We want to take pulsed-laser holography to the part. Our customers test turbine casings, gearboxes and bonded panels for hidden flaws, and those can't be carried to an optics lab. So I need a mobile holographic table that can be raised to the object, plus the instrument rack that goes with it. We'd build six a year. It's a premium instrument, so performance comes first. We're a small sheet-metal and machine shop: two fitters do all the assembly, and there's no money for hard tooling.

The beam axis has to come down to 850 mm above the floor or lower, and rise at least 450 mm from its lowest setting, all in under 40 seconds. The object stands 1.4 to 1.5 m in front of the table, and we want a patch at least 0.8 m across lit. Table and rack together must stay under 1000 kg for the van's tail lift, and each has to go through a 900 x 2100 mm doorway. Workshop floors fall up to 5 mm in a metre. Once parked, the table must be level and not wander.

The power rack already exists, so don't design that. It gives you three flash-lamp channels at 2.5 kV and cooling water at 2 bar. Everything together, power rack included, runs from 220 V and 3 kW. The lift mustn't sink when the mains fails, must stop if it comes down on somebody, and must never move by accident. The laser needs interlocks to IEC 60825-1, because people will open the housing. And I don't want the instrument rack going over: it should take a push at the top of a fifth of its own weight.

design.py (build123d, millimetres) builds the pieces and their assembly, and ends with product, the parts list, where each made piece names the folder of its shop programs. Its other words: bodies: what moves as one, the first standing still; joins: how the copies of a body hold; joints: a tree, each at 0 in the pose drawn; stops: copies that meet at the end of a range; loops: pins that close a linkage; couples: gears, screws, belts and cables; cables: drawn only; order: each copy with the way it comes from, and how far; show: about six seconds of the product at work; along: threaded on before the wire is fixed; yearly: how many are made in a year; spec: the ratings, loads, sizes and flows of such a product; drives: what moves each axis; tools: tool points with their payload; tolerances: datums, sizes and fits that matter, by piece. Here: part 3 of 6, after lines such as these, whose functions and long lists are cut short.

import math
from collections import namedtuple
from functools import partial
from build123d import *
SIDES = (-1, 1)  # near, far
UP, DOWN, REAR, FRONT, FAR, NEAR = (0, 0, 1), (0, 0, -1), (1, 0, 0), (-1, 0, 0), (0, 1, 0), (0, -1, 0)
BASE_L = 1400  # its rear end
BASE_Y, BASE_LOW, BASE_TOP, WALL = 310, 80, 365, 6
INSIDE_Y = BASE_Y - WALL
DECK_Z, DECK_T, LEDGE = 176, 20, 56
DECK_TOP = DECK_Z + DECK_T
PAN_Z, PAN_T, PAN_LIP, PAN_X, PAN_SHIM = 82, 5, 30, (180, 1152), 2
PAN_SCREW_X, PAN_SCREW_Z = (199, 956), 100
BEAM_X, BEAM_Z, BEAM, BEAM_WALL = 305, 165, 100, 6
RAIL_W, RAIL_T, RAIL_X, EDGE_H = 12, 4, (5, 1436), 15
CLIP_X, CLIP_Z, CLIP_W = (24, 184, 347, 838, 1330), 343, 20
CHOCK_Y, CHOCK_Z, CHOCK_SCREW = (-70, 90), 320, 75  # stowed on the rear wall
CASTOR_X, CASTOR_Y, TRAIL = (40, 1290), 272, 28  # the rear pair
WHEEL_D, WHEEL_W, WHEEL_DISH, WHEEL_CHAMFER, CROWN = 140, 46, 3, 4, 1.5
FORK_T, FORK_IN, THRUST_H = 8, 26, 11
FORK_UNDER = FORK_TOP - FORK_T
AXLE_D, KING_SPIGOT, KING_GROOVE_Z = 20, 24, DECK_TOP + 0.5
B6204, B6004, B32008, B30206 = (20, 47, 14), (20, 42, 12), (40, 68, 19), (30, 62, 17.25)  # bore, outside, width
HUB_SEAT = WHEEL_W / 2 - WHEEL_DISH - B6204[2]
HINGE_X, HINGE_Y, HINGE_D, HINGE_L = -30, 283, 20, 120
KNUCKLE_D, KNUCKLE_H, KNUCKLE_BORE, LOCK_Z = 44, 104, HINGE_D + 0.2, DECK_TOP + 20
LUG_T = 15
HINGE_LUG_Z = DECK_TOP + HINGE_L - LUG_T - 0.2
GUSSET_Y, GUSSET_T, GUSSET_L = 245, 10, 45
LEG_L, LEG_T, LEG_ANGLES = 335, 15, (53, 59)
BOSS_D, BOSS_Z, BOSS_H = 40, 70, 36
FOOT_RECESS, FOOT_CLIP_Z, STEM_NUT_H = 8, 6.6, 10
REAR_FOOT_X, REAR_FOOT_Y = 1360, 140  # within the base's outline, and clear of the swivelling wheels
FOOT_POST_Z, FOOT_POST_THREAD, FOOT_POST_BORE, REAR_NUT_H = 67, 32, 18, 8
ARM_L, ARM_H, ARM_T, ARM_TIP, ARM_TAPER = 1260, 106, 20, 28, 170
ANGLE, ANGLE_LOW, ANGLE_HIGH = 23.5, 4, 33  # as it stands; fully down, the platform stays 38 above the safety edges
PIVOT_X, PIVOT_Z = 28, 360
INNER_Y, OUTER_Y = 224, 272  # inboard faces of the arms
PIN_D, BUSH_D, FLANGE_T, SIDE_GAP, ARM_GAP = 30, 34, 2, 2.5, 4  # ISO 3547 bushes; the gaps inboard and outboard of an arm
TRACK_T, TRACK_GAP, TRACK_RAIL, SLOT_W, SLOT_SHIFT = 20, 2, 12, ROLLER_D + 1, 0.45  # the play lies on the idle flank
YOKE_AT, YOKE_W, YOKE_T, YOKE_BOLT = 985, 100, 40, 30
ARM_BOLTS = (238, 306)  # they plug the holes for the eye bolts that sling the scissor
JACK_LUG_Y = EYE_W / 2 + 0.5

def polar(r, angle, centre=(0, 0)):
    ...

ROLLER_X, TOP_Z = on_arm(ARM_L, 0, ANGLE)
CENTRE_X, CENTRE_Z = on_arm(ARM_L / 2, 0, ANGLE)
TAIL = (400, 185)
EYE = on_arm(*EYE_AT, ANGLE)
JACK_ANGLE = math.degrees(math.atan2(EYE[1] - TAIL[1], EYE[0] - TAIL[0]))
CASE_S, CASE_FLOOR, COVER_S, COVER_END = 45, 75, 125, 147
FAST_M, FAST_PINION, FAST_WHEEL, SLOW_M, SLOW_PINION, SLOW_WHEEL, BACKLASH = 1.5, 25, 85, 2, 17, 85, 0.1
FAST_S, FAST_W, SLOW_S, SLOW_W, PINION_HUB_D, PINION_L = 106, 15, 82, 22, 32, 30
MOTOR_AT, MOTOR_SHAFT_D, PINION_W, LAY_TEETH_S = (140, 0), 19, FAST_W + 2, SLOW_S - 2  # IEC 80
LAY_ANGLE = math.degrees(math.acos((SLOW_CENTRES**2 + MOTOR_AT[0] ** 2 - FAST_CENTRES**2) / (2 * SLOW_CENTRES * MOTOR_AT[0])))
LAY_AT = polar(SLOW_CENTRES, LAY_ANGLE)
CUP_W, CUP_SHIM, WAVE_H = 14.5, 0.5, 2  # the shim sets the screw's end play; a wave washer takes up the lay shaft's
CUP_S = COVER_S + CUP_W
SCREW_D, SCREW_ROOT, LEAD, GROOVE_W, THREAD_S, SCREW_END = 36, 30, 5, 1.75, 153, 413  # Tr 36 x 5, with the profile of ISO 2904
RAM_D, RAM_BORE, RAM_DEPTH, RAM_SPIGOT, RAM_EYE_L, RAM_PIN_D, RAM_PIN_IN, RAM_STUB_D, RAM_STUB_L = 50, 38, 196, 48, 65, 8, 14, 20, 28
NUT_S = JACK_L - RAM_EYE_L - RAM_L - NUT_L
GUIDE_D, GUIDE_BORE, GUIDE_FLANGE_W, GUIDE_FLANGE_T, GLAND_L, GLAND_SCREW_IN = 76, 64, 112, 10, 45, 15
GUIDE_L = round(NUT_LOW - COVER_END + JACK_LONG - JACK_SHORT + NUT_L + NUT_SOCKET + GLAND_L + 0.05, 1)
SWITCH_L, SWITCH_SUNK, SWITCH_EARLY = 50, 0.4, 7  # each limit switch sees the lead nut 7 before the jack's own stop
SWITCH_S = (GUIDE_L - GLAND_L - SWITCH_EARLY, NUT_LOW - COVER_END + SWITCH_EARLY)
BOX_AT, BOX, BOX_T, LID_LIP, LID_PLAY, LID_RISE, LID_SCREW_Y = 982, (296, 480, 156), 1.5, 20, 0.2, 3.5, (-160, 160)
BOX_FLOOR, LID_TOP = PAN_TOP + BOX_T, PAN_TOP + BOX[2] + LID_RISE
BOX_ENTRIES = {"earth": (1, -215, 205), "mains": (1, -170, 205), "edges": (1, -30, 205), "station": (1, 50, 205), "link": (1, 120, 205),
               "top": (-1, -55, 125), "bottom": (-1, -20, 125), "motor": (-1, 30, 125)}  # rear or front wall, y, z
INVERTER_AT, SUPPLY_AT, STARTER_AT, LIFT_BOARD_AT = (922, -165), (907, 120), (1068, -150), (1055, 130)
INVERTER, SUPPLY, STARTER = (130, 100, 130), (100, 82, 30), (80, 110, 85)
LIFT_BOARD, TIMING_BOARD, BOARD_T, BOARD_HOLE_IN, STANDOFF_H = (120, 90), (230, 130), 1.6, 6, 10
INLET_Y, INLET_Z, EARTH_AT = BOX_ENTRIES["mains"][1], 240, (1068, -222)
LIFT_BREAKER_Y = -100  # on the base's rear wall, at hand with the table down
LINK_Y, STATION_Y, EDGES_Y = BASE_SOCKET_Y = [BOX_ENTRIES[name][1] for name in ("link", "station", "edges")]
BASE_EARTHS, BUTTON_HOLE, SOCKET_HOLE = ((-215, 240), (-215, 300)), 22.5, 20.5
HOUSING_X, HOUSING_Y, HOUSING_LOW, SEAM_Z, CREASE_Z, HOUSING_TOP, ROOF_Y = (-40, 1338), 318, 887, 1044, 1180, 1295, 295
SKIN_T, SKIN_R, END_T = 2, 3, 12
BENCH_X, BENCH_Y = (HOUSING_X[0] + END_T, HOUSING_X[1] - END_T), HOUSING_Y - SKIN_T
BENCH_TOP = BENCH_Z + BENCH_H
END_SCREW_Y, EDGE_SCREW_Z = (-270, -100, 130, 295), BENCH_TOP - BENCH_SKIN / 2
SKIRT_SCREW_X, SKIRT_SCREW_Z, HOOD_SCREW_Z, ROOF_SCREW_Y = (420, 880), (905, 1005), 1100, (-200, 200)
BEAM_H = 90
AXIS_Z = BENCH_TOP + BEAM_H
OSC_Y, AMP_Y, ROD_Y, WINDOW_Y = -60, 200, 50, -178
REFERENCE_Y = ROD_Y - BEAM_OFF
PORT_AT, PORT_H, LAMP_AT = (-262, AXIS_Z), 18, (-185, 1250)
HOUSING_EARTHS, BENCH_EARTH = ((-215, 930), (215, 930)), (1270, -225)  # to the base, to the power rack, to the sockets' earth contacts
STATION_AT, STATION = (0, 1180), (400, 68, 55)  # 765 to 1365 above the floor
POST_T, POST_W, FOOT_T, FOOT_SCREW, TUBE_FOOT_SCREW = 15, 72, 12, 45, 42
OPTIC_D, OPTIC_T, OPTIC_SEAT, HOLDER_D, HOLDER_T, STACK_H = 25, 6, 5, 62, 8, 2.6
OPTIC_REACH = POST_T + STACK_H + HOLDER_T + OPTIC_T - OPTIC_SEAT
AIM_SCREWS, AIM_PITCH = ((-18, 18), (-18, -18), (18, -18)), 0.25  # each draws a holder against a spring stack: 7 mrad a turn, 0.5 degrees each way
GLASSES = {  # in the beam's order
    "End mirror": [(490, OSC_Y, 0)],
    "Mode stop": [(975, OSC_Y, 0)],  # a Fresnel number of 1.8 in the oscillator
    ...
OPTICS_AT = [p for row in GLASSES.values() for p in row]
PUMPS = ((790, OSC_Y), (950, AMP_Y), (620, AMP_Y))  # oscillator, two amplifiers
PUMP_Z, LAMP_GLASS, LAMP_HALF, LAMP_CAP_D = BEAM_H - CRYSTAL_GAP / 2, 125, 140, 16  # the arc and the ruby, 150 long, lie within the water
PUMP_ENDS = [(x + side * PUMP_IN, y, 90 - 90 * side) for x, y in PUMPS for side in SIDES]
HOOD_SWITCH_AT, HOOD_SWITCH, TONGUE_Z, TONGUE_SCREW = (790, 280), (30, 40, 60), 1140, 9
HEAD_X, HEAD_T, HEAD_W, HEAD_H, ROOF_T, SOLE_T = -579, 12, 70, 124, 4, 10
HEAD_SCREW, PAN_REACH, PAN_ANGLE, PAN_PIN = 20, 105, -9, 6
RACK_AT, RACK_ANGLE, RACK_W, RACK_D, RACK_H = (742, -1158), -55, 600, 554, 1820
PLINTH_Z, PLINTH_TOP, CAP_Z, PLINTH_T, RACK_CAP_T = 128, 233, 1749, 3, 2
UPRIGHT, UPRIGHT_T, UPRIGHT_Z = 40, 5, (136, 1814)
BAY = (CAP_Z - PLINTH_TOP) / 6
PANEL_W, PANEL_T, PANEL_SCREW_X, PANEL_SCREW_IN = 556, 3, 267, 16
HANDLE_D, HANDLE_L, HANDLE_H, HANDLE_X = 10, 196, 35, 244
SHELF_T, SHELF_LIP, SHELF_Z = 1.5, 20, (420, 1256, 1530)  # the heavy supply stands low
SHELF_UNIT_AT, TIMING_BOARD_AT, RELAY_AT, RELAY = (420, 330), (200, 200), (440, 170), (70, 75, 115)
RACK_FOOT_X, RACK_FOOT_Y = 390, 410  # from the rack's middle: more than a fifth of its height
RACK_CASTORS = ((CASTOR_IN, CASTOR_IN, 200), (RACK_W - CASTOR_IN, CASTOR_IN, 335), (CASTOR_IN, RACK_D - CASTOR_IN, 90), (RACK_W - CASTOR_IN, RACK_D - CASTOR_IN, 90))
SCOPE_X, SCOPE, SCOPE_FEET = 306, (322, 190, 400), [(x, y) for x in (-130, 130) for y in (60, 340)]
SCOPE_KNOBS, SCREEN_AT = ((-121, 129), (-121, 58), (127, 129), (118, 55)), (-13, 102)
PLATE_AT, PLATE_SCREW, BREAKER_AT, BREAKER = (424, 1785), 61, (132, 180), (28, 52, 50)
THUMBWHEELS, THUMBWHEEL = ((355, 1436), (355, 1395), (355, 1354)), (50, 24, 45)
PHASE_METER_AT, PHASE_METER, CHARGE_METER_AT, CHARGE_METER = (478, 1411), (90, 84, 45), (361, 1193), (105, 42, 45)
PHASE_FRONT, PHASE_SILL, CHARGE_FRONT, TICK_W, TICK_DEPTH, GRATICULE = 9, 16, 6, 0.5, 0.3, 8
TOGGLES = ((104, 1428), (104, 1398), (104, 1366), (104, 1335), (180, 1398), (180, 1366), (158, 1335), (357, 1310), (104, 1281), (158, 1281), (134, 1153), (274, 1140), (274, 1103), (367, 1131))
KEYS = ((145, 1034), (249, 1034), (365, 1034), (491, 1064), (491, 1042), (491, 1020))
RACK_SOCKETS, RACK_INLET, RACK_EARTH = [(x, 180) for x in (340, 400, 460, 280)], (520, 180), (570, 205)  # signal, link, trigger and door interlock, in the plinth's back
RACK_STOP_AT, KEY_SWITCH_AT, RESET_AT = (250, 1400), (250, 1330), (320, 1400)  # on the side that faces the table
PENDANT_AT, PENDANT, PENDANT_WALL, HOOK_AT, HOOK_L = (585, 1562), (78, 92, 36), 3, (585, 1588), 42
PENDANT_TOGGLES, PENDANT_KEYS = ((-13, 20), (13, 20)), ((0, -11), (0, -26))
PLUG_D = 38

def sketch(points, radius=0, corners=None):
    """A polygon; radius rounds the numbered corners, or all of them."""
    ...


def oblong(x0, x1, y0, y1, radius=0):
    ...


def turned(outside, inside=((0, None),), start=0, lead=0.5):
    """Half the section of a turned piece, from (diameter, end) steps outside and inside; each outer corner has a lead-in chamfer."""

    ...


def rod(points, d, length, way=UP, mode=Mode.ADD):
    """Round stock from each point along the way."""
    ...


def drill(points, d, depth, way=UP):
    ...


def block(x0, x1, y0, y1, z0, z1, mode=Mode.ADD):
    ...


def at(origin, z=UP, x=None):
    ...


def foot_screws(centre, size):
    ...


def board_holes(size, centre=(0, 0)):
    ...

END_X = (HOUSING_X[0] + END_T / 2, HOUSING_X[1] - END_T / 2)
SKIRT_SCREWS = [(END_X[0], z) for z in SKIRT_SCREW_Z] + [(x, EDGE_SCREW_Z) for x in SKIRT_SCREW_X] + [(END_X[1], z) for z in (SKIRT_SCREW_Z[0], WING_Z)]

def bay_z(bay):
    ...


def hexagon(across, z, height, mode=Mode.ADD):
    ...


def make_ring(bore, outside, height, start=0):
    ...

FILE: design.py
def make_key_switch():
    with BuildPart() as switch:
        revolve(turned([(22, 0), (29, 8), (20, 20)], start=-45, lead=0.4), Axis.Z)
        extrude(Plane.XZ * oblong(-11, 11, 19, 44, 6), 1, both=True)
    return switch.part


def make_lift_breaker():
    with BuildPart() as breaker:
        revolve(turned([(22, 0), (40, 6), (32, 14)], start=-45, lead=0.4), Axis.Z)
        extrude(Plane.XZ * oblong(-15, 15, 10, 28, 3), 4, both=True)
    return breaker.part


def make_snap_in(size, front, window=0):
    """A panel unit with a bezel, and a barb above and below behind the panel."""
    x, y = size[0] / 2, size[1] / 2
    with BuildPart() as unit:
        block(-x, x, -y, y, 0, front)
        block(2.1 - x, x - 2.1, 2.1 - y, y - 2.1, -size[2], 0)
        for side in SIDES:
            extrude(Plane.YZ * sketch([(side * (y - 2.5), -PANEL_T), (side * (y - 1.5), -PANEL_T), (side * (y - 2.5), -PANEL_T - 8)]), 4, both=True)
        if window:
            block(4 - x, x - 4, window - y, y - 4, front - 1, front, Mode.SUBTRACT)
    return unit.part


ZERO_SCREW = (0, (PHASE_SILL - PHASE_METER[1]) / 2)


def make_phase_meter():
    with BuildPart() as meter:
        add(make_snap_in(PHASE_METER, PHASE_FRONT, PHASE_SILL))
        rod([ZERO_SCREW], 6, PHASE_FRONT + 1)
        block(-0.4, 0.4, ZERO_SCREW[1] - 4, ZERO_SCREW[1] + 4, PHASE_FRONT + 0.2, PHASE_FRONT + 1, Mode.SUBTRACT)
    return meter.part


def make_dial():
    x, y = PHASE_METER[0] / 2, PHASE_METER[1] / 2
    with BuildPart() as dial:
        block(4 - x, x - 4, PHASE_SILL - y, y - 4, 0, 1)
        with Locations((*ZERO_SCREW, 1)):
            with PolarLocations(62, 11, 60, 60, endpoint=True):
                Box(6, TICK_W, 2 * TICK_DEPTH, mode=Mode.SUBTRACT)
    return dial.part


def make_charge_meter():
    with BuildPart() as meter:
        add(make_snap_in(CHARGE_METER, CHARGE_FRONT))
        with Locations((0, 5, CHARGE_FRONT)):
            with GridLocations(GRATICULE, 0, 11, 1):
                Box(TICK_W, 8, 2 * TICK_DEPTH, mode=Mode.SUBTRACT)
    return meter.part


def make_thumbwheel():
    with BuildPart() as switch:
        add(make_snap_in(THUMBWHEEL, 3))
        for x in (-16.5, -5.5, 5.5, 16.5):
            block(x - 1.5, x + 1.5, -7, 7, 3, 6)
    return switch.part


def make_breaker():
    with BuildPart() as breaker:
        add(make_snap_in(BREAKER, 3))
        block(-6, 6, 2, 12, 3, 15)
    return breaker.part


def make_toggle():
    with BuildPart() as switch:
        revolve(turned([(6, 5), (3, 14.7)], start=-PANEL_T, lead=0.4), Axis.Z)
        block(-6.5, 6.5, -4, 4, -13, -PANEL_T)
        block(-5, 5, -0.4, 0.4, -18.1, -13)
    return switch.part


def make_push_key():
    with BuildPart() as switch:
        revolve(turned([(9.5, -PANEL_T), (7, 3.5), (4.5, 9)], start=-14, lead=0.3), Axis.Z)
        block(-3, 3, -0.3, 0.3, -19.1, -14)
    return switch.part


def make_mains_plug():
    with BuildPart() as plug:
        revolve(turned([(14, 12), (PLUG_D, 45), (36, 62)], lead=1.5), Axis.Z)
        rod([(side * 9.5, 0, 62) for side in SIDES], 4.8, 19)
    return plug.part


def make_knob():
    with BuildPart() as knob:
        revolve(turned([(25, 4), (19, 18)], [(15, 3), (6, 14), (0, None)], lead=0.8), Axis.Z)
        block(-0.5, 0.5, 3, 10, 17.5, 18, Mode.SUBTRACT)
    return knob.part


def make_scope():
    """Drawn with its face toward +z and its foot on y = 0."""
    half, high, deep = SCOPE[0] / 2, SCOPE[1], SCOPE[2]
    x, y = SCREEN_AT
    with BuildPart() as scope:
        extrude(Plane.XY.offset(4) * oblong(-half, half, 0, high, 4), -deep)
        block(5 - half, half - 5, 5, high - 5, 2, 4, Mode.SUBTRACT)
        for u0, u1, v0, v1 in ((-156, -83, 156, 157), (-156, -83, 103, 104), (-156, -83, 89, 90), (-84, -83, 40, 157), (-156, 156, 39, 40), (57, 58, 40, 185)):  # the seams between its modules
            block(u0, u1, v0, v1, 1, 2, Mode.SUBTRACT)
        block(x - 66, x + 66, y - 53, y + 53, 2, 12)
        block(x - 46, x + 46, y - 35, y + 35, 6, 12, Mode.SUBTRACT)
        rod([(u, 166, 2) for u in (-137, -115, -92, 71, 92, 135)] + [(68, v, 2) for v in (128, 104, 80, 56)] + [(u, 22, 2) for u in (-114, -91, 69, 90)], 11, 13)
        rod([(u, 22, 2) for u in (-142, -72, 39, 128)], 9.6, 15)
        for u in range(-45, 20, 14):
            block(u, u + 10, 24, 31, 2, 8)
        for v in range(60, 125, 14):
            block(88, 95, v, v + 9, 2, 8)
        drill([(u, 0, -v) for u, v in SCOPE_FEET], 5, 10, FAR)
    return scope.part

def make_screen():
    with BuildPart() as screen:
        Box(91.6, 69.6, 2, align=(Align.CENTER, Align.CENTER, Align.MIN))
        with BuildSketch(Plane.XY.offset(2)):  # the graticule, 10 x 8
            Rectangle(10 * GRATICULE + TICK_W, 8 * GRATICULE + TICK_W)
            with GridLocations(GRATICULE, GRATICULE, 10, 8):
                Rectangle(GRATICULE - TICK_W, GRATICULE - TICK_W, mode=Mode.SUBTRACT)
        extrude(amount=-TICK_DEPTH, mode=Mode.SUBTRACT)
    return screen.part


IEC_MOTOR_P = 120  # flange diameter
IEC_MOTOR_LA = 12  # flange thickness
IEC_MOTOR_BOLTS = 100  # bolt circle M, four holes at 45 degrees
IEC_MOTOR_HOLE = 6  # thread of the holes in B14, clear hole in B5
IEC_MOTOR_N = 80  # spigot diameter j6
IEC_MOTOR_T = 3  # spigot height
IEC_MOTOR_NECK = 120  # diameter behind the flange
IEC_MOTOR_D = 19  # shaft diameter
IEC_MOTOR_E = 40  # shaft length from the flange's face
IEC_MOTOR_F = 6  # key width
IEC_MOTOR_GA = 21.5  # shaft's underside to the key's top
IEC_MOTOR_KEY = 30  # key length
IEC_MOTOR_TAP = 6  # centre thread in the shaft's end
IEC_MOTOR_AC = 156  # housing diameter over the fins
IEC_MOTOR_LB = 237  # length behind the flange's face
IEC_MOTOR_AD = 124  # axis to the top of the terminal box
IEC_MOTOR_BOX = 98  # terminal box width and length
IEC_MOTOR_BRAKE = 60  # what the brake adds to the length
IEC_MOTOR_HEX = 13  # hexagon on the fan end, across flats


def make_iec_motor_housing():
    front, back = -0.19 * IEC_MOTOR_AC - IEC_MOTOR_LA, -IEC_MOTOR_LB + 0.4 * IEC_MOTOR_AC  # the finned part
    with BuildPart() as housing:
        with BuildSketch(Plane.XY.offset(front)):
            Circle(IEC_MOTOR_AC * 0.44)
            with PolarLocations(IEC_MOTOR_AC * 0.45, 36):
                Rectangle(IEC_MOTOR_AC * 0.1, IEC_MOTOR_AC * 0.018)
            Circle(IEC_MOTOR_AC / 2, mode=Mode.INTERSECT)
        extrude(amount=back - front)
        with Locations((0, 0, front)):
            Cylinder(IEC_MOTOR_AC * 0.48, IEC_MOTOR_AC * 0.12, align=(Align.CENTER, Align.CENTER, Align.MAX))  # front shield
            Cylinder(IEC_MOTOR_NECK / 2, -front, align=(Align.CENTER, Align.CENTER, Align.MIN))
        with Locations((0, 0, -IEC_MOTOR_LA / 2)):
            Cylinder(IEC_MOTOR_P / 2, IEC_MOTOR_LA)
        with Locations((0, 0, IEC_MOTOR_T / 2)):
            Cylinder(IEC_MOTOR_N / 2, IEC_MOTOR_T)
        with PolarLocations(IEC_MOTOR_BOLTS / 2, 4, 45):
            Cylinder(IEC_MOTOR_HOLE / 2, 2 * IEC_MOTOR_LA, mode=Mode.SUBTRACT)
        with Locations((0, IEC_MOTOR_AD - 1, front - IEC_MOTOR_BOX * 0.62)):
            Box(IEC_MOTOR_BOX, IEC_MOTOR_AD - IEC_MOTOR_AC * 0.4, IEC_MOTOR_BOX, align=(Align.CENTER, Align.MAX, Align.CENTER))  # terminal box
        with Locations((0, IEC_MOTOR_AD - 4, front - IEC_MOTOR_BOX * 0.62)):
            Box(IEC_MOTOR_BOX + 4, 8, IEC_MOTOR_BOX + 4)  # its lid
            with GridLocations(IEC_MOTOR_BOX - 10, 0.1, 2, 1):
                with Locations((0, 4, IEC_MOTOR_BOX / 2 - 5), (0, 4, 5 - IEC_MOTOR_BOX / 2)):
                    Box(6, 2, 6, mode=Mode.SUBTRACT)  # screws, sunk
        with Locations(Location((IEC_MOTOR_BOX / 2, (IEC_MOTOR_AD + IEC_MOTOR_AC / 2) / 2 - 4, front - IEC_MOTOR_BOX * 0.62), (0, 90, 0))):
            Cylinder(IEC_MOTOR_AD * 0.08, 6)  # cable entry, plugged
        Cylinder(IEC_MOTOR_D / 2 + 0.1, 3 * IEC_MOTOR_LB, mode=Mode.SUBTRACT)
    return housing.part


def make_iec_motor_brake():
    back = -IEC_MOTOR_LB + 0.4 * IEC_MOTOR_AC
    return make_ring(IEC_MOTOR_D + 0.2, 0.7 * IEC_MOTOR_AC, IEC_MOTOR_BRAKE - 8, back - IEC_MOTOR_BRAKE + 8)


def make_iec_motor_cowl():
    with BuildPart() as cowl:
        with Locations((0, 0, -IEC_MOTOR_LB - IEC_MOTOR_BRAKE)):
            Cylinder(IEC_MOTOR_AC / 2, IEC_MOTOR_AC * 0.4 + IEC_MOTOR_BRAKE, align=(Align.CENTER, Align.CENTER, Align.MIN))
        fillet(cowl.edges().group_by(Axis.Z)[0], IEC_MOTOR_AC * 0.05)
        with Locations((0, 0, 3 - IEC_MOTOR_LB - IEC_MOTOR_BRAKE)):
            Cylinder(IEC_MOTOR_AC * 0.47, IEC_MOTOR_AC, align=(Align.CENTER, Align.CENTER, Align.MIN), mode=Mode.SUBTRACT)
        with BuildSketch(Plane.XY.offset(-IEC_MOTOR_LB - IEC_MOTOR_BRAKE)):
            for k in (0.36, 0.3, 0.24, 0.18, 0.12):
                Circle(IEC_MOTOR_AC * (k + 0.018))
                Circle(IEC_MOTOR_AC * (k - 0.018), mode=Mode.SUBTRACT)
            with PolarLocations(0, 3):
                Rectangle(IEC_MOTOR_AC, IEC_MOTOR_AC * 0.04, mode=Mode.SUBTRACT)  # spokes
        extrude(amount=4, mode=Mode.SUBTRACT)  # air grille
        drill([(0, 0, -IEC_MOTOR_LB - IEC_MOTOR_BRAKE)], 22, 4)  # passes a socket
    return cowl.part


def make_iec_motor_shaft():
    with BuildPart() as shaft:
        with Locations((0, 0, IEC_MOTOR_E)):
            Cylinder(IEC_MOTOR_D / 2, IEC_MOTOR_E + IEC_MOTOR_LB + IEC_MOTOR_BRAKE - 0.1 * IEC_MOTOR_AC, align=(Align.CENTER, Align.CENTER, Align.MAX))
        chamfer(shaft.edges().group_by(Axis.Z)[-1], IEC_MOTOR_D * 0.05)
        with Locations((0, IEC_MOTOR_GA - IEC_MOTOR_D / 2, IEC_MOTOR_E / 2)):
            Box(IEC_MOTOR_F, IEC_MOTOR_D / 2, IEC_MOTOR_KEY, align=(Align.CENTER, Align.MAX, Align.CENTER))  # key
        with Locations((0, 0, IEC_MOTOR_E)):
            Cylinder(IEC_MOTOR_TAP / 2, 4 * IEC_MOTOR_TAP, mode=Mode.SUBTRACT)
        with Locations((0, 0, -IEC_MOTOR_LB - IEC_MOTOR_BRAKE + 0.2 * IEC_MOTOR_AC)):
            Cylinder(IEC_MOTOR_AC * 0.1, IEC_MOTOR_AC * 0.16)  # fan
            with PolarLocations(IEC_MOTOR_AC * 0.22, 7):
                Box(IEC_MOTOR_AC * 0.28, 3, IEC_MOTOR_AC * 0.16)
        hexagon(IEC_MOTOR_HEX, 3 - IEC_MOTOR_LB - IEC_MOTOR_BRAKE, 0.1 * IEC_MOTOR_AC)  # for winding by hand
    return shaft.part


STEM_CASTOR_D = 100  # wheel diameter
STEM_CASTOR_W = 32  # tread width
STEM_CASTOR_H = 128  # height from the floor to the head's top
STEM_CASTOR_OFF = 36  # axle's distance from the swivel axis
STEM_CASTOR_HEAD = 50  # swivel head diameter
STEM_CASTOR_CUP = 5  # height of the head's fixed cup
STEM_CASTOR_T = 2.5  # sheet thickness of the fork
STEM_CASTOR_KING = 12  # diameter of the king pin
STEM_CASTOR_STEM = 12  # stem diameter, 0 for a bolt hole
STEM_CASTOR_STEML = 25  # stem length above the head, 0 for a bolt hole
STEM_CASTOR_PITCH = 1.75  # thread pitch, 0 for a plain stem or a bolt hole
STEM_CASTOR_HOLE = 0  # bolt hole through the head, 0 for a stem
STEM_CASTOR_HUB = 36  # room between the fork's legs, the hub's length
STEM_CASTOR_AXLE = 8  # axle diameter
STEM_CASTOR_REACH = 98  # the brake pedal's reach behind the swivel axis


def make_stem_castor_head():
    down = (Align.CENTER, Align.CENTER, Align.MAX)
    with BuildPart() as head:
        Cylinder(STEM_CASTOR_HEAD / 2, STEM_CASTOR_CUP, align=down)
        fillet(head.edges().sort_by(Axis.Z)[-1], STEM_CASTOR_CUP * 0.5)
        Cylinder(STEM_CASTOR_KING / 2, STEM_CASTOR_CUP + STEM_CASTOR_T + 2.4, align=down)
        with Locations((0, 0, -STEM_CASTOR_CUP - STEM_CASTOR_T - 0.4)):
            Cylinder(STEM_CASTOR_KING / 2 + 2.5, 2, align=down)  # the king pin's riveted end, under the fork
        if STEM_CASTOR_HOLE:
            Cylinder(STEM_CASTOR_HOLE / 2, 3 * STEM_CASTOR_H, mode=Mode.SUBTRACT)
        else:
            Cylinder(STEM_CASTOR_STEM / 2, STEM_CASTOR_STEML, align=(Align.CENTER, Align.CENTER, Align.MIN))
            chamfer(head.edges().sort_by(Axis.Z)[-1], 1)
            if not STEM_CASTOR_PITCH:  # groove of the spring ring
                with Locations((0, 0, STEM_CASTOR_STEML * 0.7)):
                    Torus(STEM_CASTOR_STEM / 2 + 0.4, 1, mode=Mode.SUBTRACT)
    return head.part


def make_stem_castor_fork(brake=False):
    top = -STEM_CASTOR_CUP - 0.2
    axle = STEM_CASTOR_D / 2 - STEM_CASTOR_H
    with BuildPart() as fork:
        with BuildSketch(Plane.XY.offset(top)):
            Circle(STEM_CASTOR_HEAD / 2)
            Rectangle(STEM_CASTOR_HEAD * 0.7, STEM_CASTOR_HUB + 2 * STEM_CASTOR_T)
        extrude(amount=-STEM_CASTOR_T)
        for s in (-1, 1):  # the legs trail back to the axle
            with BuildSketch(Plane.XZ.offset(s * (STEM_CASTOR_HUB + STEM_CASTOR_T) / 2)):
                with Locations((0, top - STEM_CASTOR_T / 2)):
                    Rectangle(STEM_CASTOR_HEAD * 0.7, STEM_CASTOR_T)
                with Locations((STEM_CASTOR_OFF, axle)):
                    Circle(STEM_CASTOR_AXLE * 1.3)
                make_hull()
            extrude(amount=STEM_CASTOR_T / 2, both=True)
        if brake:  # the pedal lies over the wheel, drawn released
            with BuildSketch(Plane.XZ):
                with Locations((STEM_CASTOR_OFF, axle)):
                    Circle(STEM_CASTOR_D / 2 + 4.5)
                    Circle(STEM_CASTOR_D / 2 + 2, mode=Mode.SUBTRACT)
                    with Locations((0, STEM_CASTOR_D / 2)):
                        Rectangle(STEM_CASTOR_D * 0.54, STEM_CASTOR_D * 0.3, mode=Mode.INTERSECT)
                with Locations((STEM_CASTOR_REACH, axle + STEM_CASTOR_D * 0.42 + 1.5)):
                    Rectangle(STEM_CASTOR_REACH - STEM_CASTOR_OFF - STEM_CASTOR_D * 0.25, 3, align=(Align.MAX, Align.MIN))
            extrude(amount=STEM_CASTOR_HUB / 2, both=True)
        with Locations(Location((STEM_CASTOR_OFF, 0, axle), (90, 0, 0))):
            Cylinder(STEM_CASTOR_AXLE / 2, STEM_CASTOR_HUB + 2 * STEM_CASTOR_T)
            Cylinder(STEM_CASTOR_AXLE * 0.85, STEM_CASTOR_HUB + 2 * STEM_CASTOR_T + STEM_CASTOR_AXLE * 0.8)  # axle heads
            Cylinder(STEM_CASTOR_AXLE * 0.85, STEM_CASTOR_HUB, mode=Mode.SUBTRACT)
            Cylinder(STEM_CASTOR_AXLE / 2, STEM_CASTOR_HUB)
        Cylinder(STEM_CASTOR_KING / 2 + 0.1, 2 * (STEM_CASTOR_CUP + STEM_CASTOR_T + 0.2), mode=Mode.SUBTRACT)
    return fork.part


def make_stem_castor_wheel():
    with BuildPart() as wheel:
        with Locations(Location((STEM_CASTOR_OFF, 0, STEM_CASTOR_D / 2 - STEM_CASTOR_H), (90, 0, 0))):
            Cylinder(STEM_CASTOR_D / 2, STEM_CASTOR_W)
            fillet(wheel.edges().filter_by(GeomType.CIRCLE), STEM_CASTOR_W * 0.2)
            Cylinder(STEM_CASTOR_D * 0.37, STEM_CASTOR_W, mode=Mode.SUBTRACT)
            Cylinder(STEM_CASTOR_D * 0.37, STEM_CASTOR_W * 0.5)  # the wheel's web, set in from the tread
            Cylinder(STEM_CASTOR_AXLE * 1.15, STEM_CASTOR_HUB - 0.4)
            Cylinder(STEM_CASTOR_AXLE / 2 + 0.1, STEM_CASTOR_HUB, mode=Mode.SUBTRACT)
    return wheel.part


THRUST_BALL_BEARING_BORE = 30  # bore of the shaft washer
THRUST_BALL_BEARING_OD = 47  # outside diameter of the housing washer
THRUST_BALL_BEARING_H = 11  # height
THRUST_BALL_BEARING_HB = 32  # bore of the housing washer, clear of the shaft
THRUST_BALL_BEARING_R = 0.6  # smallest corner radius of the washers
THRUST_BALL_BEARING_BALL = 6.35  # ball diameter
THRUST_BALL_BEARING_N = 17  # balls


def thrust_ball_bearing_helper(bore, outside):
    with BuildPart() as washer:
        Cylinder(outside / 2, (THRUST_BALL_BEARING_H - 0.55 * THRUST_BALL_BEARING_BALL) / 2, align=(Align.CENTER, Align.CENTER, Align.MIN))
        Cylinder(bore / 2, THRUST_BALL_BEARING_H, mode=Mode.SUBTRACT)
        fillet(washer.edges().filter_by(GeomType.CIRCLE).group_by(Axis.Z)[0], THRUST_BALL_BEARING_R)
        with Locations((0, 0, THRUST_BALL_BEARING_H / 2 + 0.02 * THRUST_BALL_BEARING_BALL - 0.02)):
            Torus((THRUST_BALL_BEARING_BORE + THRUST_BALL_BEARING_OD) / 4, 0.52 * THRUST_BALL_BEARING_BALL, mode=Mode.SUBTRACT)  # the groove that the balls run in
    return washer.part


def make_thrust_ball_bearing_housing_washer():
    return thrust_ball_bearing_helper(THRUST_BALL_BEARING_HB, THRUST_BALL_BEARING_OD)


def make_thrust_ball_bearing_balls():
    with BuildPart() as balls:
        Cylinder((THRUST_BALL_BEARING_BORE + THRUST_BALL_BEARING_OD) / 4 + 0.58 * THRUST_BALL_BEARING_BALL, 0.35 * THRUST_BALL_BEARING_BALL)  # the cage
        Cylinder((THRUST_BALL_BEARING_BORE + THRUST_BALL_BEARING_OD) / 4 - 0.58 * THRUST_BALL_BEARING_BALL, THRUST_BALL_BEARING_H, mode=Mode.SUBTRACT)
        with PolarLocations((THRUST_BALL_BEARING_BORE + THRUST_BALL_BEARING_OD) / 4, THRUST_BALL_BEARING_N):
            Sphere(THRUST_BALL_BEARING_BALL / 2)
    return Pos(0, 0, THRUST_BALL_BEARING_H / 2) * balls.part


def make_thrust_ball_bearing_shaft_washer():
    return Location((0, 0, THRUST_BALL_BEARING_H), (180, 0, 0)) * thrust_ball_bearing_helper(THRUST_BALL_BEARING_BORE, THRUST_BALL_BEARING_OD - 0.2)


# Widths of the whole, the cone and the cup; the rollers' middle diameter and number; the angles of the cup's raceway and of a roller's axis; where the cones meet, and how far from there a roller's middle lies
Taper = namedtuple("Taper", "bore outside width cone cup roller count angle lean apex reach")
THRUST_TAPER = Taper(*B30206, 16, 14, 7.5, 16, 13.856, 11.927, -100.123, 111.295)
STOP_TAPER = Taper(*B32008, 19, CUP_W, 6.6, 22, 13.856, 12.358, -114.304, 126.157)


def make_taper_roller_bearing_outer_ring(size):
    slope = math.tan(math.radians(size.angle))
    with BuildPart() as ring:
        Cylinder(size.outside / 2, size.cup, align=(Align.CENTER, Align.CENTER, Align.MIN))
        fillet(ring.edges().filter_by(GeomType.CIRCLE).sort_by(Axis.Z)[0], 1)
        Cone(0.04 - size.apex * slope, 0.04 + (size.cup - size.apex) * slope, size.cup, align=(Align.CENTER, Align.CENTER, Align.MIN), mode=Mode.SUBTRACT)
    return ring.part


def make_taper_roller_bearing_inner_ring(size):
    half = math.radians(size.angle - size.lean)  # the roller's own taper
    slope = math.tan(math.radians(size.lean) - half)
    long = 0.68 * size.cone
    low, high = size.width - 0.87 * size.cone, size.width - 0.19 * size.cone  # the raceway lies between two ribs
    r_low, r_high = (low - size.apex) * slope + 0.05, (high - size.apex) * slope + 0.05
    cage = (size.bore + size.outside) / 4 + 0.2 * size.roller
    flare = 0.41 * size.cone * math.tan(math.radians(size.lean))
    with BuildPart() as ring:
        with Locations((0, 0, (low + high) / 2)):
            Cone(cage - flare, cage + flare, 0.82 * size.cone)
            Cone(cage - flare - 0.12 * size.roller, cage + flare - 0.12 * size.roller, 0.82 * size.cone, mode=Mode.SUBTRACT)
        with Locations(*[Rot(0, 0, 360 * k / size.count) * Pos(0, 0, size.apex) * Rot(0, size.lean, 0) * Pos(0, 0, size.reach) for k in range(size.count)]):
            Cone((size.reach - long / 2) * math.tan(half), (size.reach + long / 2) * math.tan(half), long)
        with BuildSketch(Plane.XZ):
            Polygon((size.bore / 2, size.width - size.cone), (r_low + 0.12 * size.roller, size.width - size.cone), (r_low + 0.12 * size.roller, low), (r_low, low), (r_high, high),
                    (r_high + 0.35 * size.roller, high), (r_high + 0.35 * size.roller, size.width), (size.bore / 2, size.width), align=None)
        revolve(axis=Axis.Z)
        fillet(ring.edges().filter_by(GeomType.CIRCLE).group_by(Axis.Z)[-1].sort_by(SortBy.RADIUS)[0], 1)
    return ring.part


SPRING_PIN_D = RAM_PIN_D  # nominal diameter: that of the drilled hole
SPRING_PIN_L = 40  # length
SPRING_PIN_WALL = 1.5  # wall thickness
SPRING_PIN_CHAMFER = 1.8  # length of the tapered ends
SPRING_PIN_SLOT = 0.96  # slot width, fitted


def make_spring_pin_pin():
    with BuildPart() as pin:
        with Locations((0, 0, -SPRING_PIN_L / 2)):
            Cylinder(SPRING_PIN_D / 2, SPRING_PIN_L)
            chamfer(pin.edges().filter_by(GeomType.CIRCLE), SPRING_PIN_CHAMFER, 0.5 * SPRING_PIN_WALL)
            Cylinder(SPRING_PIN_D / 2 - SPRING_PIN_WALL, SPRING_PIN_L, mode=Mode.SUBTRACT)
        with Locations((0, -SPRING_PIN_D / 2, -SPRING_PIN_L / 2)):
            Box(SPRING_PIN_SLOT, SPRING_PIN_D, SPRING_PIN_L, mode=Mode.SUBTRACT)
    return pin.part


GREASE_NIPPLE_D = 6  # thread, major diameter
GREASE_NIPPLE_DEEP = 5.5  # length of the thread
GREASE_NIPPLE_AF = 7  # hexagon, across flats
GREASE_NIPPLE_BODY = 3  # height of the hexagon
GREASE_NIPPLE_ANGLE = 0  # the head's lean from the thread's axis
GREASE_NIPPLE_Z = 3  # height at which the head's axis leaves the thread's
GREASE_NIPPLE_OUT = 0  # along the head's axis to its foot
GREASE_NIPPLE_HEAD = 6.5  # diameter of the head's bead, which the coupler grips


def make_grease_nipple_nipple():
    lean = math.radians(GREASE_NIPPLE_ANGLE)
    along = (math.sin(lean), 0, math.cos(lean))
    with BuildPart() as nipple:
        Cylinder(GREASE_NIPPLE_D / 2, GREASE_NIPPLE_DEEP, align=(Align.CENTER, Align.CENTER, Align.MAX))
        chamfer(nipple.edges().group_by(Axis.Z)[0], 0.6)
        with BuildSketch():
            RegularPolygon(GREASE_NIPPLE_AF / 2, 6, major_radius=False, rotation=30)  # a flat faces +x
        extrude(amount=GREASE_NIPPLE_BODY)
        with BuildSketch(Plane(origin=(0, 0, GREASE_NIPPLE_Z), x_dir=(along[2], 0, -along[0]), z_dir=(0, -1, 0))):  # half the head
            f = GREASE_NIPPLE_OUT
            Polygon((0, 0), (3, 0), (3, f), (2.45, f + 1.4), (2.45, f + 2.8), (GREASE_NIPPLE_HEAD / 2, f + 3.8), (GREASE_NIPPLE_HEAD / 2, f + 4.9), (1.6, f + 7.5), (0, f + 7.5), align=None)
        revolve(axis=Axis((0, 0, GREASE_NIPPLE_Z), along))
        with Locations(Plane(origin=(0, 0, GREASE_NIPPLE_Z), x_dir=(along[2], 0, -along[0]), z_dir=along).offset(GREASE_NIPPLE_OUT + 7.5)):
            Cylinder(1, 1, mode=Mode.SUBTRACT)
            with Locations((0, 0, -0.9)):
                Sphere(0.9)  # the ball that closes it
        with Locations((0, 0, -GREASE_NIPPLE_DEEP)):
            Cylinder(1.25, GREASE_NIPPLE_DEEP + GREASE_NIPPLE_Z, align=(Align.CENTER, Align.CENTER, Align.MIN), mode=Mode.SUBTRACT)
    return nipple.part


CLAMPING_LEVER_L = 63  # lever length, from the axis to the tip
CLAMPING_LEVER_D = 8  # thread diameter
CLAMPING_LEVER_STUD = 20  # stud length below the seat
CLAMPING_LEVER_HUB = 18.5  # hub diameter
CLAMPING_LEVER_COLLAR = 13  # diameter of the insert's seat
CLAMPING_LEVER_SEAT = 6  # height of the insert below the hub
CLAMPING_LEVER_HH = 26  # height of the hub's top over the seat
CLAMPING_LEVER_H = 39  # height of the lever's tip over the seat
CLAMPING_LEVER_LIFT = 3.5  # lift that frees the teeth


def make_clamping_lever_insert():
    low = Align.CENTER, Align.CENTER, Align.MIN
    with BuildPart() as insert:
        Cylinder(CLAMPING_LEVER_COLLAR / 2, CLAMPING_LEVER_SEAT, align=low)
        chamfer(insert.edges().group_by(Axis.Z)[0], 0.5)
        Cylinder(0.31 * CLAMPING_LEVER_HUB, CLAMPING_LEVER_SEAT + 0.3 * CLAMPING_LEVER_HH, align=low)  # toothed part, inside the hub
        with Locations((0, 0, CLAMPING_LEVER_SEAT)):
            Cylinder(0.12 * CLAMPING_LEVER_HUB, 0.95 * CLAMPING_LEVER_HH - CLAMPING_LEVER_SEAT, align=low)  # screw that holds the lever
        with Locations((0, 0, 0.88 * CLAMPING_LEVER_HH)):
            Cylinder(0.23 * CLAMPING_LEVER_HUB, 0.1 * CLAMPING_LEVER_HH, align=low)
        with Locations((0, 0, 0.98 * CLAMPING_LEVER_HH)):
            Box(0.5 * CLAMPING_LEVER_HUB, 0.07 * CLAMPING_LEVER_HUB, 0.1 * CLAMPING_LEVER_HH, mode=Mode.SUBTRACT)  # screwdriver slot
        with Locations((0, 0, -CLAMPING_LEVER_STUD)):
            Cone(0.4 * CLAMPING_LEVER_D, CLAMPING_LEVER_D / 2, 0.1 * CLAMPING_LEVER_D, align=low)
        with Locations((0, 0, 0.1 * CLAMPING_LEVER_D - CLAMPING_LEVER_STUD)):
            Cylinder(CLAMPING_LEVER_D / 2, CLAMPING_LEVER_STUD - 0.1 * CLAMPING_LEVER_D, align=low)
    return insert.part


def make_clamping_lever_lever():
    low = Align.CENTER, Align.CENTER, Align.MIN
    with BuildPart() as lever:
        # the arm: ovals from the hub up to the tip
        for x, z, w, h in [(0, 0.7 * CLAMPING_LEVER_HH, 0.62, 0.5), (0.3 * CLAMPING_LEVER_L, 0.86 * CLAMPING_LEVER_HH, 0.54, 0.42), (0.65 * CLAMPING_LEVER_L, CLAMPING_LEVER_H - 0.42 * CLAMPING_LEVER_HUB, 0.64, 0.44), (CLAMPING_LEVER_L, CLAMPING_LEVER_H - 0.2 * CLAMPING_LEVER_HUB, 0.68, 0.4)]:
            with BuildSketch(Plane((x, 0, z), x_dir=(0, 1, 0), z_dir=(1, 0, 0))):
                Ellipse(w * CLAMPING_LEVER_HUB / 2, h * CLAMPING_LEVER_HUB / 2)
        loft()
        fillet(lever.edges().group_by(Axis.X)[-1], 0.1 * CLAMPING_LEVER_HUB)
        with Locations((0, 0, CLAMPING_LEVER_SEAT)):
            Cone(CLAMPING_LEVER_HUB / 2, 0.44 * CLAMPING_LEVER_HUB, CLAMPING_LEVER_HH - CLAMPING_LEVER_SEAT, align=low)
        fillet(lever.edges().filter_by(GeomType.CIRCLE).group_by(Axis.Z)[-1], 0.08 * CLAMPING_LEVER_HUB)
        with Locations((0, 0, CLAMPING_LEVER_SEAT)):
            Cylinder(0.31 * CLAMPING_LEVER_HUB + 0.1, 0.3 * CLAMPING_LEVER_HH + 0.3, align=low, mode=Mode.SUBTRACT)
        Cylinder(0.12 * CLAMPING_LEVER_HUB + 0.1, CLAMPING_LEVER_HH, align=low, mode=Mode.SUBTRACT)
        with Locations((0, 0, 0.88 * CLAMPING_LEVER_HH - CLAMPING_LEVER_LIFT - 2.5)):  # room for the lift, the pressed spring and the screw's head
            Cylinder(0.23 * CLAMPING_LEVER_HUB + 0.15, CLAMPING_LEVER_HH, align=low, mode=Mode.SUBTRACT)
    return lever.part


LEVELLING_FOOT_M = 16  # thread diameter, M
LEVELLING_FOOT_PITCH = 2  # thread pitch
LEVELLING_FOOT_STUD = 100  # length of thread above the hexagon
LEVELLING_FOOT_D = 80  # base diameter
LEVELLING_FOOT_H = 39  # height from the floor to the hexagon's top
LEVELLING_FOOT_RIM = 5.2  # height of the base's rim
LEVELLING_FOOT_AF = 24  # hexagon for the spanner, across flats
LEVELLING_FOOT_HEX = 9  # height of the hexagon
LEVELLING_FOOT_BALL = 21  # ball diameter
LEVELLING_FOOT_PAD = 4  # thickness of the rubber pad under the base, 0 for none


def make_levelling_foot_stud():
    ball = LEVELLING_FOOT_PAD + 3 + LEVELLING_FOOT_BALL / 2 - LEVELLING_FOOT_H
    with BuildPart() as stud:
        Cylinder(LEVELLING_FOOT_M / 2, LEVELLING_FOOT_STUD, align=(Align.CENTER, Align.CENTER, Align.MIN))
        chamfer(stud.edges().sort_by(Axis.Z)[-1], LEVELLING_FOOT_PITCH * 0.6)
        with BuildSketch():
            RegularPolygon(LEVELLING_FOOT_AF / 2, 6, major_radius=False)
        extrude(amount=-LEVELLING_FOOT_HEX)
        with Locations((0, 0, ball)):
            Sphere(LEVELLING_FOOT_BALL / 2)
            Cylinder(LEVELLING_FOOT_BALL * 0.29, -LEVELLING_FOOT_HEX - ball, align=(Align.CENTER, Align.CENTER, Align.MIN))
    return stud.part


def make_levelling_foot_base():
    floor = -LEVELLING_FOOT_H
    ball = floor + LEVELLING_FOOT_PAD + 3 + LEVELLING_FOOT_BALL / 2
    top = ball + LEVELLING_FOOT_BALL * 0.24  # the socket closes over the ball and holds it
    with BuildPart() as base:
        with BuildSketch(Plane.XZ):
            with BuildLine():
                Polyline((0, floor + LEVELLING_FOOT_PAD), (LEVELLING_FOOT_D / 2, floor + LEVELLING_FOOT_PAD), (LEVELLING_FOOT_D / 2, floor + LEVELLING_FOOT_PAD + LEVELLING_FOOT_RIM), (LEVELLING_FOOT_BALL * 0.85, top - LEVELLING_FOOT_BALL * 0.2), (LEVELLING_FOOT_BALL * 0.72, top), (0, top), close=True)
            make_face()
        revolve(axis=Axis.Z)
        fillet(base.edges().filter_by(GeomType.CIRCLE).group_by(SortBy.RADIUS)[-1].sort_by(Axis.Z)[-1], LEVELLING_FOOT_RIM * 0.4)
        if LEVELLING_FOOT_PAD:  # the rubber pad, set in a little from the rim
            with Locations((0, 0, floor)):
                Cylinder(LEVELLING_FOOT_D / 2 - 1, LEVELLING_FOOT_PAD, align=(Align.CENTER, Align.CENTER, Align.MIN))
        with Locations((0, 0, ball)):
            Sphere(LEVELLING_FOOT_BALL / 2 + 0.1, mode=Mode.SUBTRACT)
    return base.part


WAVE_WASHER_OD = 41.6  # outer diameter
WAVE_WASHER_ID = 35  # inner diameter
WAVE_WASHER_T = 0.5  # sheet thickness
WAVE_WASHER_HIGH = WAVE_H  # working height, as drawn


def wave_washer_helper(radius):
    turns = [math.radians(10 * i) for i in range(36)]
    wave = (WAVE_WASHER_HIGH - WAVE_WASHER_T) / 2
    return Edge.make_spline([(radius * math.cos(a), radius * math.sin(a), wave + wave * math.cos(3 * a)) for a in turns], periodic=True)


def make_wave_washer_washer():
    with BuildPart() as washer:
        sheet = Face.make_surface_from_curves(wave_washer_helper(WAVE_WASHER_ID / 2), wave_washer_helper(WAVE_WASHER_OD / 2))  # the waved underside
        extrude(sheet, amount=WAVE_WASHER_T, dir=(0, 0, 1))
    return washer.part


WING_SCREW_D = 5  # thread's major diameter
WING_SCREW_PITCH = 0.8  # thread pitch, coarse
WING_SCREW_L = 10  # length under the boss
WING_SCREW_E = 26  # across the wings
WING_SCREW_H = 13  # height of the wings over the seat
WING_SCREW_M = 6.5  # height of the boss
WING_SCREW_D2 = 11  # boss diameter at the seat
WING_SCREW_D3 = 9  # boss diameter at the top
WING_SCREW_G = 2.8  # wing thickness at the middle plane


def make_wing_screw_screw():
    lobe = 0.165 * WING_SCREW_E
    with BuildPart() as screw:
        with Locations((0, 0, WING_SCREW_M / 2)):
            Cone(WING_SCREW_D2 / 2, WING_SCREW_D3 / 2, WING_SCREW_M)
        for side in (-1, 1):
            with BuildSketch(Plane.XZ):
                with Locations((side * (WING_SCREW_E / 2 - lobe), WING_SCREW_H - lobe)):
                    Circle(lobe)
                with Locations((side * WING_SCREW_D3 / 4, 0.55 * WING_SCREW_M)):
                    Rectangle(WING_SCREW_D3 / 4, 0.7 * WING_SCREW_M)
                make_hull()
            extrude(amount=WING_SCREW_G / 2, both=True, taper=8)  # cast, so thinner away from the middle plane
        with Locations((0, 0, -WING_SCREW_L / 2)):
            Cylinder(WING_SCREW_D / 2, WING_SCREW_L)
        chamfer(screw.edges().group_by(Axis.Z)[0], 0.6 * WING_SCREW_PITCH)
    return screw.part


# ---- Places


def lengthwise(y0, y1, x=0, z=0, angle=0):
    """The place of a plate that stands along the table between y0 and y1."""
    return at((x, max(y0, y1), z), NEAR, slope(angle))


def both(y, thick, *pose):
    return [lengthwise(side * y, side * (y + thick), *pose) for side in SIDES]


def crosswise(x):
    return at((x, 0, 0), REAR, FAR)


def slope(angle):
    return polar(1, angle)[0], 0, polar(1, angle)[1]


def outward(x, y, z, way=1, along=REAR):
    """One place on each side, with z pointing out (1) or in (-1)."""
    return [at((x, side * y, z), (0, way * side, 0), along) for side in SIDES]


def on_jack(centre, s, turn=0, way=1):
    return at((TAIL[0], 0, TAIL[1]), slope(JACK_ANGLE), FAR) * Pos(*centre, s) * Rot(0, 0, turn) * Rot(90 - 90 * way, 0, 0)


def on_bench(x, y, angle, back=POST_T):
    return at((*polar(-back, angle, (x, y)), BENCH_TOP), (*polar(1, angle), 0), (*polar(1, angle + 90), 0))


def on_rod(x):
    return at((x, ROD_Y, AXIS_Z), REAR, DOWN)


def on_panel(x, z, out=0):
    return RACK * at((x, -out, z), NEAR, REAR)


def inverted(x, y, z):
    return at((x, y, z), DOWN, REAR)


RACK = Location((*RACK_AT, 0), (0, 0, RACK_ANGLE))
INNER, OUTER = (PIVOT_X, PIVOT_Z, ANGLE), (PIVOT_X, TOP_Z, -ANGLE)
CASTORS = [Pos(x, side * CASTOR_Y) for x in CASTOR_X for side in SIDES]
HUBS = [castor * at((TRAIL, 0, WHEEL_D / 2), (0, -side, 0), REAR) for castor, side in zip(CASTORS, SIDES * 2)]
HUB_BEARINGS = [hub * Pos(0, 0, z) for hub in HUBS for z in (-HUB_SEAT - B6204[2], HUB_SEAT)]
LEGS = [Location((HINGE_X, side * HINGE_Y, 0), (0, 0, 180 - side * angle)) for side, angle in zip(SIDES, LEG_ANGLES)]
KNUCKLES = [leg * Pos(0, 0, DECK_TOP) for leg in LEGS]
LEG_LOCKS = outward(HINGE_X, HINGE_Y - KNUCKLE_D / 2 - CLAMPING_LEVER_STUD + 0.02, LOCK_Z, -1, UP)
THRUSTS = [castor * inverted(0, 0, DECK_Z) for castor in CASTORS]
FEET = [leg * Pos(LEG_L, 0) for leg in LEGS]
REAR_FEET = [Pos(REAR_FOOT_X, side * REAR_FOOT_Y) for side in SIDES]
RACK_FEET = [RACK * Pos(RACK_W / 2 + i * RACK_FOOT_X, RACK_D / 2 + j * RACK_FOOT_Y) for i in SIDES for j in SIDES]
STUDS = outward(ROLLER_X, OUTER_Y, PIVOT_Z, -1) + outward(ROLLER_X, INNER_Y, TOP_Z, -1)
PIVOT_PINS = outward(PIVOT_X, INNER_Y - SIDE_GAP - LUG_T, PIVOT_Z, -1) + outward(PIVOT_X, OUTER_Y - SIDE_GAP - LUG_T, TOP_Z, -1, UP)
JACK_PINS = [at((x, -JACK_LUG_Y - LUG_T, z), NEAR, toward) for (x, z), toward in ((TAIL, FRONT), (EYE, slope(ANGLE)))]
CAPS = outward(CENTRE_X, OUTER_Y + ARM_T, CENTRE_Z, 1, slope(-ANGLE))
SCREW_TURN = 360 / LEAD * (THREAD_S + LEAD / 2 - NUT_S) % 360  # thread in groove
LAY_TURN = LAY_ANGLE + 180 + 180 / SLOW_PINION - (SCREW_TURN - LAY_ANGLE) * SLOW_WHEEL / SLOW_PINION  # tooth in gap
TO_MOTOR = math.degrees(math.atan2(MOTOR_AT[1] - LAY_AT[1], MOTOR_AT[0] - LAY_AT[0]))
MOTOR_TURN = TO_MOTOR + 180 + 180 / FAST_PINION - (LAY_TURN - TO_MOTOR) * FAST_WHEEL / FAST_PINION
NUT = on_jack((0, 0), NUT_S)
PINION = on_jack(MOTOR_AT, FAST_S - 1, MOTOR_TURN)
GLAND = on_jack((0, 0), COVER_END + GUIDE_L - GLAND_L)
GUIDE, STOP_BEARING = on_jack((0, 0), COVER_END), on_jack((0, 0), CUP_S, way=-1)
LAY_BEARINGS = [on_jack(LAY_AT, s) for s in (CASE_FLOOR - B6004[2], COVER_S)]
LIMITS = [GUIDE * at((-GUIDE_BORE / 2 - SWITCH_SUNK, 0, s), REAR) for s in SWITCH_S]
ENTRIES = {name: at((BOX_AT + end * BOX[0] / 2, y, z), (end, 0, 0)) for name, (end, y, z) in BOX_ENTRIES.items()}
BUTTONS = [RACK * at((PLINTH_T - SKIN_T, *p), FRONT, UP) for p in (RACK_STOP_AT, KEY_SWITCH_AT, RESET_AT)]
LIFT_BREAKER = at((BASE_L, LIFT_BREAKER_Y, INLET_Z), REAR)
STATION_BACK = at((HOUSING_X[1], *STATION_AT), REAR, FAR)
TONGUE = at((HOOD_SWITCH_AT[0], BENCH_Y, TONGUE_Z), NEAR, REAR)
END_SEATS = [at((x, y, EDGE_SCREW_Z), (side, 0, 0)) for side, x in zip(SIDES, HOUSING_X) for y in END_SCREW_Y]
SKIRT_SEATS = [p for x, z in SKIRT_SCREWS for p in outward(x, HOUSING_Y, z)]
HOOD_SEATS = [p for x in END_X for p in outward(x, HOUSING_Y, HOOD_SCREW_Z)] + [Pos(x, y, HOUSING_TOP) for x in END_X for y in ROOF_SCREW_Y]
INLETS = [at((BASE_L, INLET_Y, INLET_Z), REAR), RACK * at((RACK_INLET[0], RACK_D, RACK_INLET[1]), FAR)]
SOCKETS = [*[at((BASE_L, y, INLET_Z), REAR) for y in BASE_SOCKET_Y], *[RACK * at((x, RACK_D, z), FAR) for x, z in RACK_SOCKETS]]

EARTHS = [
    Pos(*EARTH_AT, BOX_FLOOR), at((BASE_L - WALL, *BASE_EARTHS[0]), FRONT), at((BASE_L, *BASE_EARTHS[1]), REAR),
    RACK * at((RACK_EARTH[0], RACK_D - PLINTH_T - UPRIGHT_T, RACK_EARTH[1]), NEAR), *[at((HOUSING_X[1], *p), REAR) for p in HOUSING_EARTHS], Pos(*BENCH_EARTH, BENCH_TOP),
]
OPTIC_POSTS = [on_bench(*p, OPTIC_REACH) for p in OPTICS_AT]
AIMS = [p * Pos(x, BEAM_H + y) for p in OPTIC_POSTS for x, y in AIM_SCREWS]
OPTICS = {name: [on_bench(*p, OPTIC_T) * Pos(0, BEAM_H) for p in row] for name, row in GLASSES.items()}
PUMP_FACES = [on_bench(*p, 0) * Pos(0, PUMP_Z) for p in PUMP_ENDS]
PUMP_AXES = [at((x, y, BENCH_TOP + PUMP_Z), REAR, FAR) for x, y in PUMPS]
WINDOW = at((HOUSING_X[0], WINDOW_Y, AXIS_Z), FRONT, NEAR)
PORT = at((HOUSING_X[0], *PORT_AT), FRONT)
HEAD_PLATES = [Pos(HEAD_X, ROD_Y, AXIS_Z + HEAD_H / 2), inverted(HEAD_X, ROD_Y, AXIS_Z - HEAD_H / 2)]
MIRROR_AT = (HEAD_X - PAN_REACH, REFERENCE_Y, AXIS_Z)
GIMBAL = at(MIRROR_AT, (*polar(1, PAN_ANGLE), 0), (*polar(1, PAN_ANGLE + 90), 0))
STANDOFFS = [Pos(*p, BOX_FLOOR) for p in board_holes(LIFT_BOARD, LIFT_BOARD_AT)] + [RACK * Pos(*p, SHELF_Z[1]) for p in board_holes(TIMING_BOARD, TIMING_BOARD_AT)]
SHELF_SCREWS = [RACK * Pos(*p, z) for z in SHELF_Z[:2] for p in foot_screws(SHELF_UNIT_AT, SUPPLY)] + [RACK * Pos(*p, SHELF_Z[1]) for p in foot_screws(RELAY_AT, RELAY)]
HANDLES = [RACK * at((RACK_W / 2 + side * HANDLE_X, 0, bay_z(bay) + BAY / 2), NEAR, UP) for bay in range(6) for side in SIDES]
PENDANT_BACK = on_panel(*PENDANT_AT, HOOK_L)
PENDANT_FACE = PENDANT_BACK * Pos(0, 0, PENDANT[2] + PANEL_T)
RELIEF = PENDANT_BACK * at((0, PENDANT[1] / 2, PENDANT[2] / 2), FAR, REAR)
TOGGLE_SEATS = [on_panel(*p) for p in TOGGLES] + [PENDANT_FACE * Pos(*p) for p in PENDANT_TOGGLES]
KEY_SEATS = [on_panel(*p) for p in KEYS] + [PENDANT_FACE * Pos(*p) for p in PENDANT_KEYS]
SCOPE_FACE = on_panel(SCOPE_X, SHELF_Z[2])
NAME_PLATE = on_panel(*PLATE_AT, RACK_CAP_T - PLINTH_T)
ROLLING = [RACK * Location((x, y, PLINTH_Z), (0, 0, angle)) for x, y, angle in RACK_CASTORS]

places = {
    "Base side": both(INSIDE_Y, WALL),
    "Base front": [crosswise(0)],
    "Base rear": [crosswise(BASE_L - WALL)],
    "Front deck": [Pos(0, 0, DECK_Z)],
    "Rear deck": [Pos(0, 0, DECK_Z)],
    "Jack beam": [at((BEAM_X, 0, BEAM_Z), NEAR, REAR)],
    "Pivot lug": both(INNER_Y + ARM_T + ARM_GAP, LUG_T),
    "Pivot gusset": both(INNER_Y - SIDE_GAP - LUG_T, LUG_T),
    "Tail lug": both(JACK_LUG_Y, LUG_T),
    "Lower track": both(OUTER_Y - TRACK_GAP - TRACK_T, TRACK_T),
    "Service chock": [crosswise(BASE_L) * Pos(y - CHOCK_SCREW, CHOCK_Z) for y in CHOCK_Y],
    "Chock screw": [at((BASE_L + TRACK_T, y, CHOCK_Z), REAR) for y in CHOCK_Y],
    "Floor pan": [Pos(0, 0, PAN_Z)],
    "Pan shim": [p for x in PAN_SCREW_X for p in outward(x, INSIDE_Y - PAN_SHIM, PAN_SCREW_Z)],
    "Pan screw": [p for x in PAN_SCREW_X for p in outward(x, BASE_Y, PAN_SCREW_Z)],
    "Guard rail": [Pos(0, side * (INSIDE_Y + RAIL_W / 2), BASE_TOP) for side in SIDES],
    "Safety edge": [Pos(0, side * (INSIDE_Y + RAIL_W / 2), BASE_TOP + RAIL_T) for side in SIDES],
    "Rail clip": [lengthwise(side * INSIDE_Y, side * (INSIDE_Y - RAIL_T), x, CLIP_Z) for side in SIDES for x in CLIP_X],
    "Clip screw": [at((x, side * BASE_Y, CLIP_Z), (0, side, 0)) for side in SIDES for x in CLIP_X],
    "Fork top": [p * Pos(0, 0, FORK_UNDER) for p in CASTORS],
    "Fork cheek": [p * cheek for p in CASTORS for cheek in both(FORK_IN, FORK_T)],
    "King pin": CASTORS,
    "King bush": [p * Pos(0, 0, DECK_Z) for p in CASTORS],
    "Thrust race": THRUSTS,
    "Thrust balls": THRUSTS,
    "Thrust washer": THRUSTS,
    "Circlip": [p * Pos(0, 0, KING_GROOVE_Z + 0.05) for p in CASTORS],
    "Wheel": HUBS,
    "Wheel axle": [p * Pos(0, 0, -FORK_IN - FORK_T) for p in HUBS],
    "Axle nut": [p * Pos(0, 0, FORK_IN + FORK_T) for p in HUBS],
    "Wheel bearing inner ring": HUB_BEARINGS,
    "Wheel bearing outer ring": HUB_BEARINGS,
    "Hub spacer": [p * Pos(0, 0, -HUB_SEAT) for p in HUBS],
    "Side spacer": [p * Pos(0, 0, z) for p in HUBS for z in (-FORK_IN, HUB_SEAT + B6204[2])],
    "Hinge lug": [inverted(0, -HINGE_Y, HINGE_LUG_Z + LUG_T), Pos(0, HINGE_Y, HINGE_LUG_Z)],
    "Hinge gusset": both(GUSSET_Y, GUSSET_T),
    "Knuckle": KNUCKLES,
    "Leg": [p * lengthwise(-LEG_T / 2, LEG_T / 2) for p in LEGS],
    "Foot boss": [p * Pos(0, 0, BOSS_Z) for p in FEET],
    "Hinge screw": [p * Pos(0, 0, DECK_TOP + HINGE_L) for p in LEGS],
    "Leg lock": LEG_LOCKS,
    "Lock lever": LEG_LOCKS,
    "Foot stem": FEET,
    "Foot": FEET,
    "Foot clip": [p * Pos(0, 0, FOOT_CLIP_Z + 0.05) for p in FEET],
    "Stem nut": [p * Pos(0, 0, BOSS_Z + BOSS_H) for p in FEET],
    "Foot post": [p * Pos(0, 0, FOOT_POST_Z) for p in REAR_FEET],
    "Rear foot stud": [p * Pos(0, 0, LEVELLING_FOOT_H) for p in REAR_FEET + RACK_FEET],
    "Rear foot": [p * Pos(0, 0, LEVELLING_FOOT_H) for p in REAR_FEET + RACK_FEET],
    "Rear foot nut": [p * Pos(0, 0, FOOT_POST_Z - REAR_NUT_H) for p in REAR_FEET + RACK_FEET],
    "Inner arm": both(INNER_Y, ARM_T, *INNER),
    "Outer arm": both(OUTER_Y, ARM_T, *OUTER),
    "Arm bolt": [p * Pos(along - ARM_L / 2, 0) for p in CAPS for along in ARM_BOLTS],
    "Yoke": [lengthwise(0, 0, *INNER) * Pos(YOKE_AT, 0)],
    "Yoke lug": both(JACK_LUG_Y, LUG_T, *INNER),
    "Yoke bolt": [p * Pos(YOKE_AT + side * YOKE_BOLT, 0) for p in outward(PIVOT_X, INNER_Y + ARM_T, PIVOT_Z, 1, slope(ANGLE)) for side in SIDES],
    "Centre shaft": [at((CENTRE_X, 0, CENTRE_Z), FAR)],
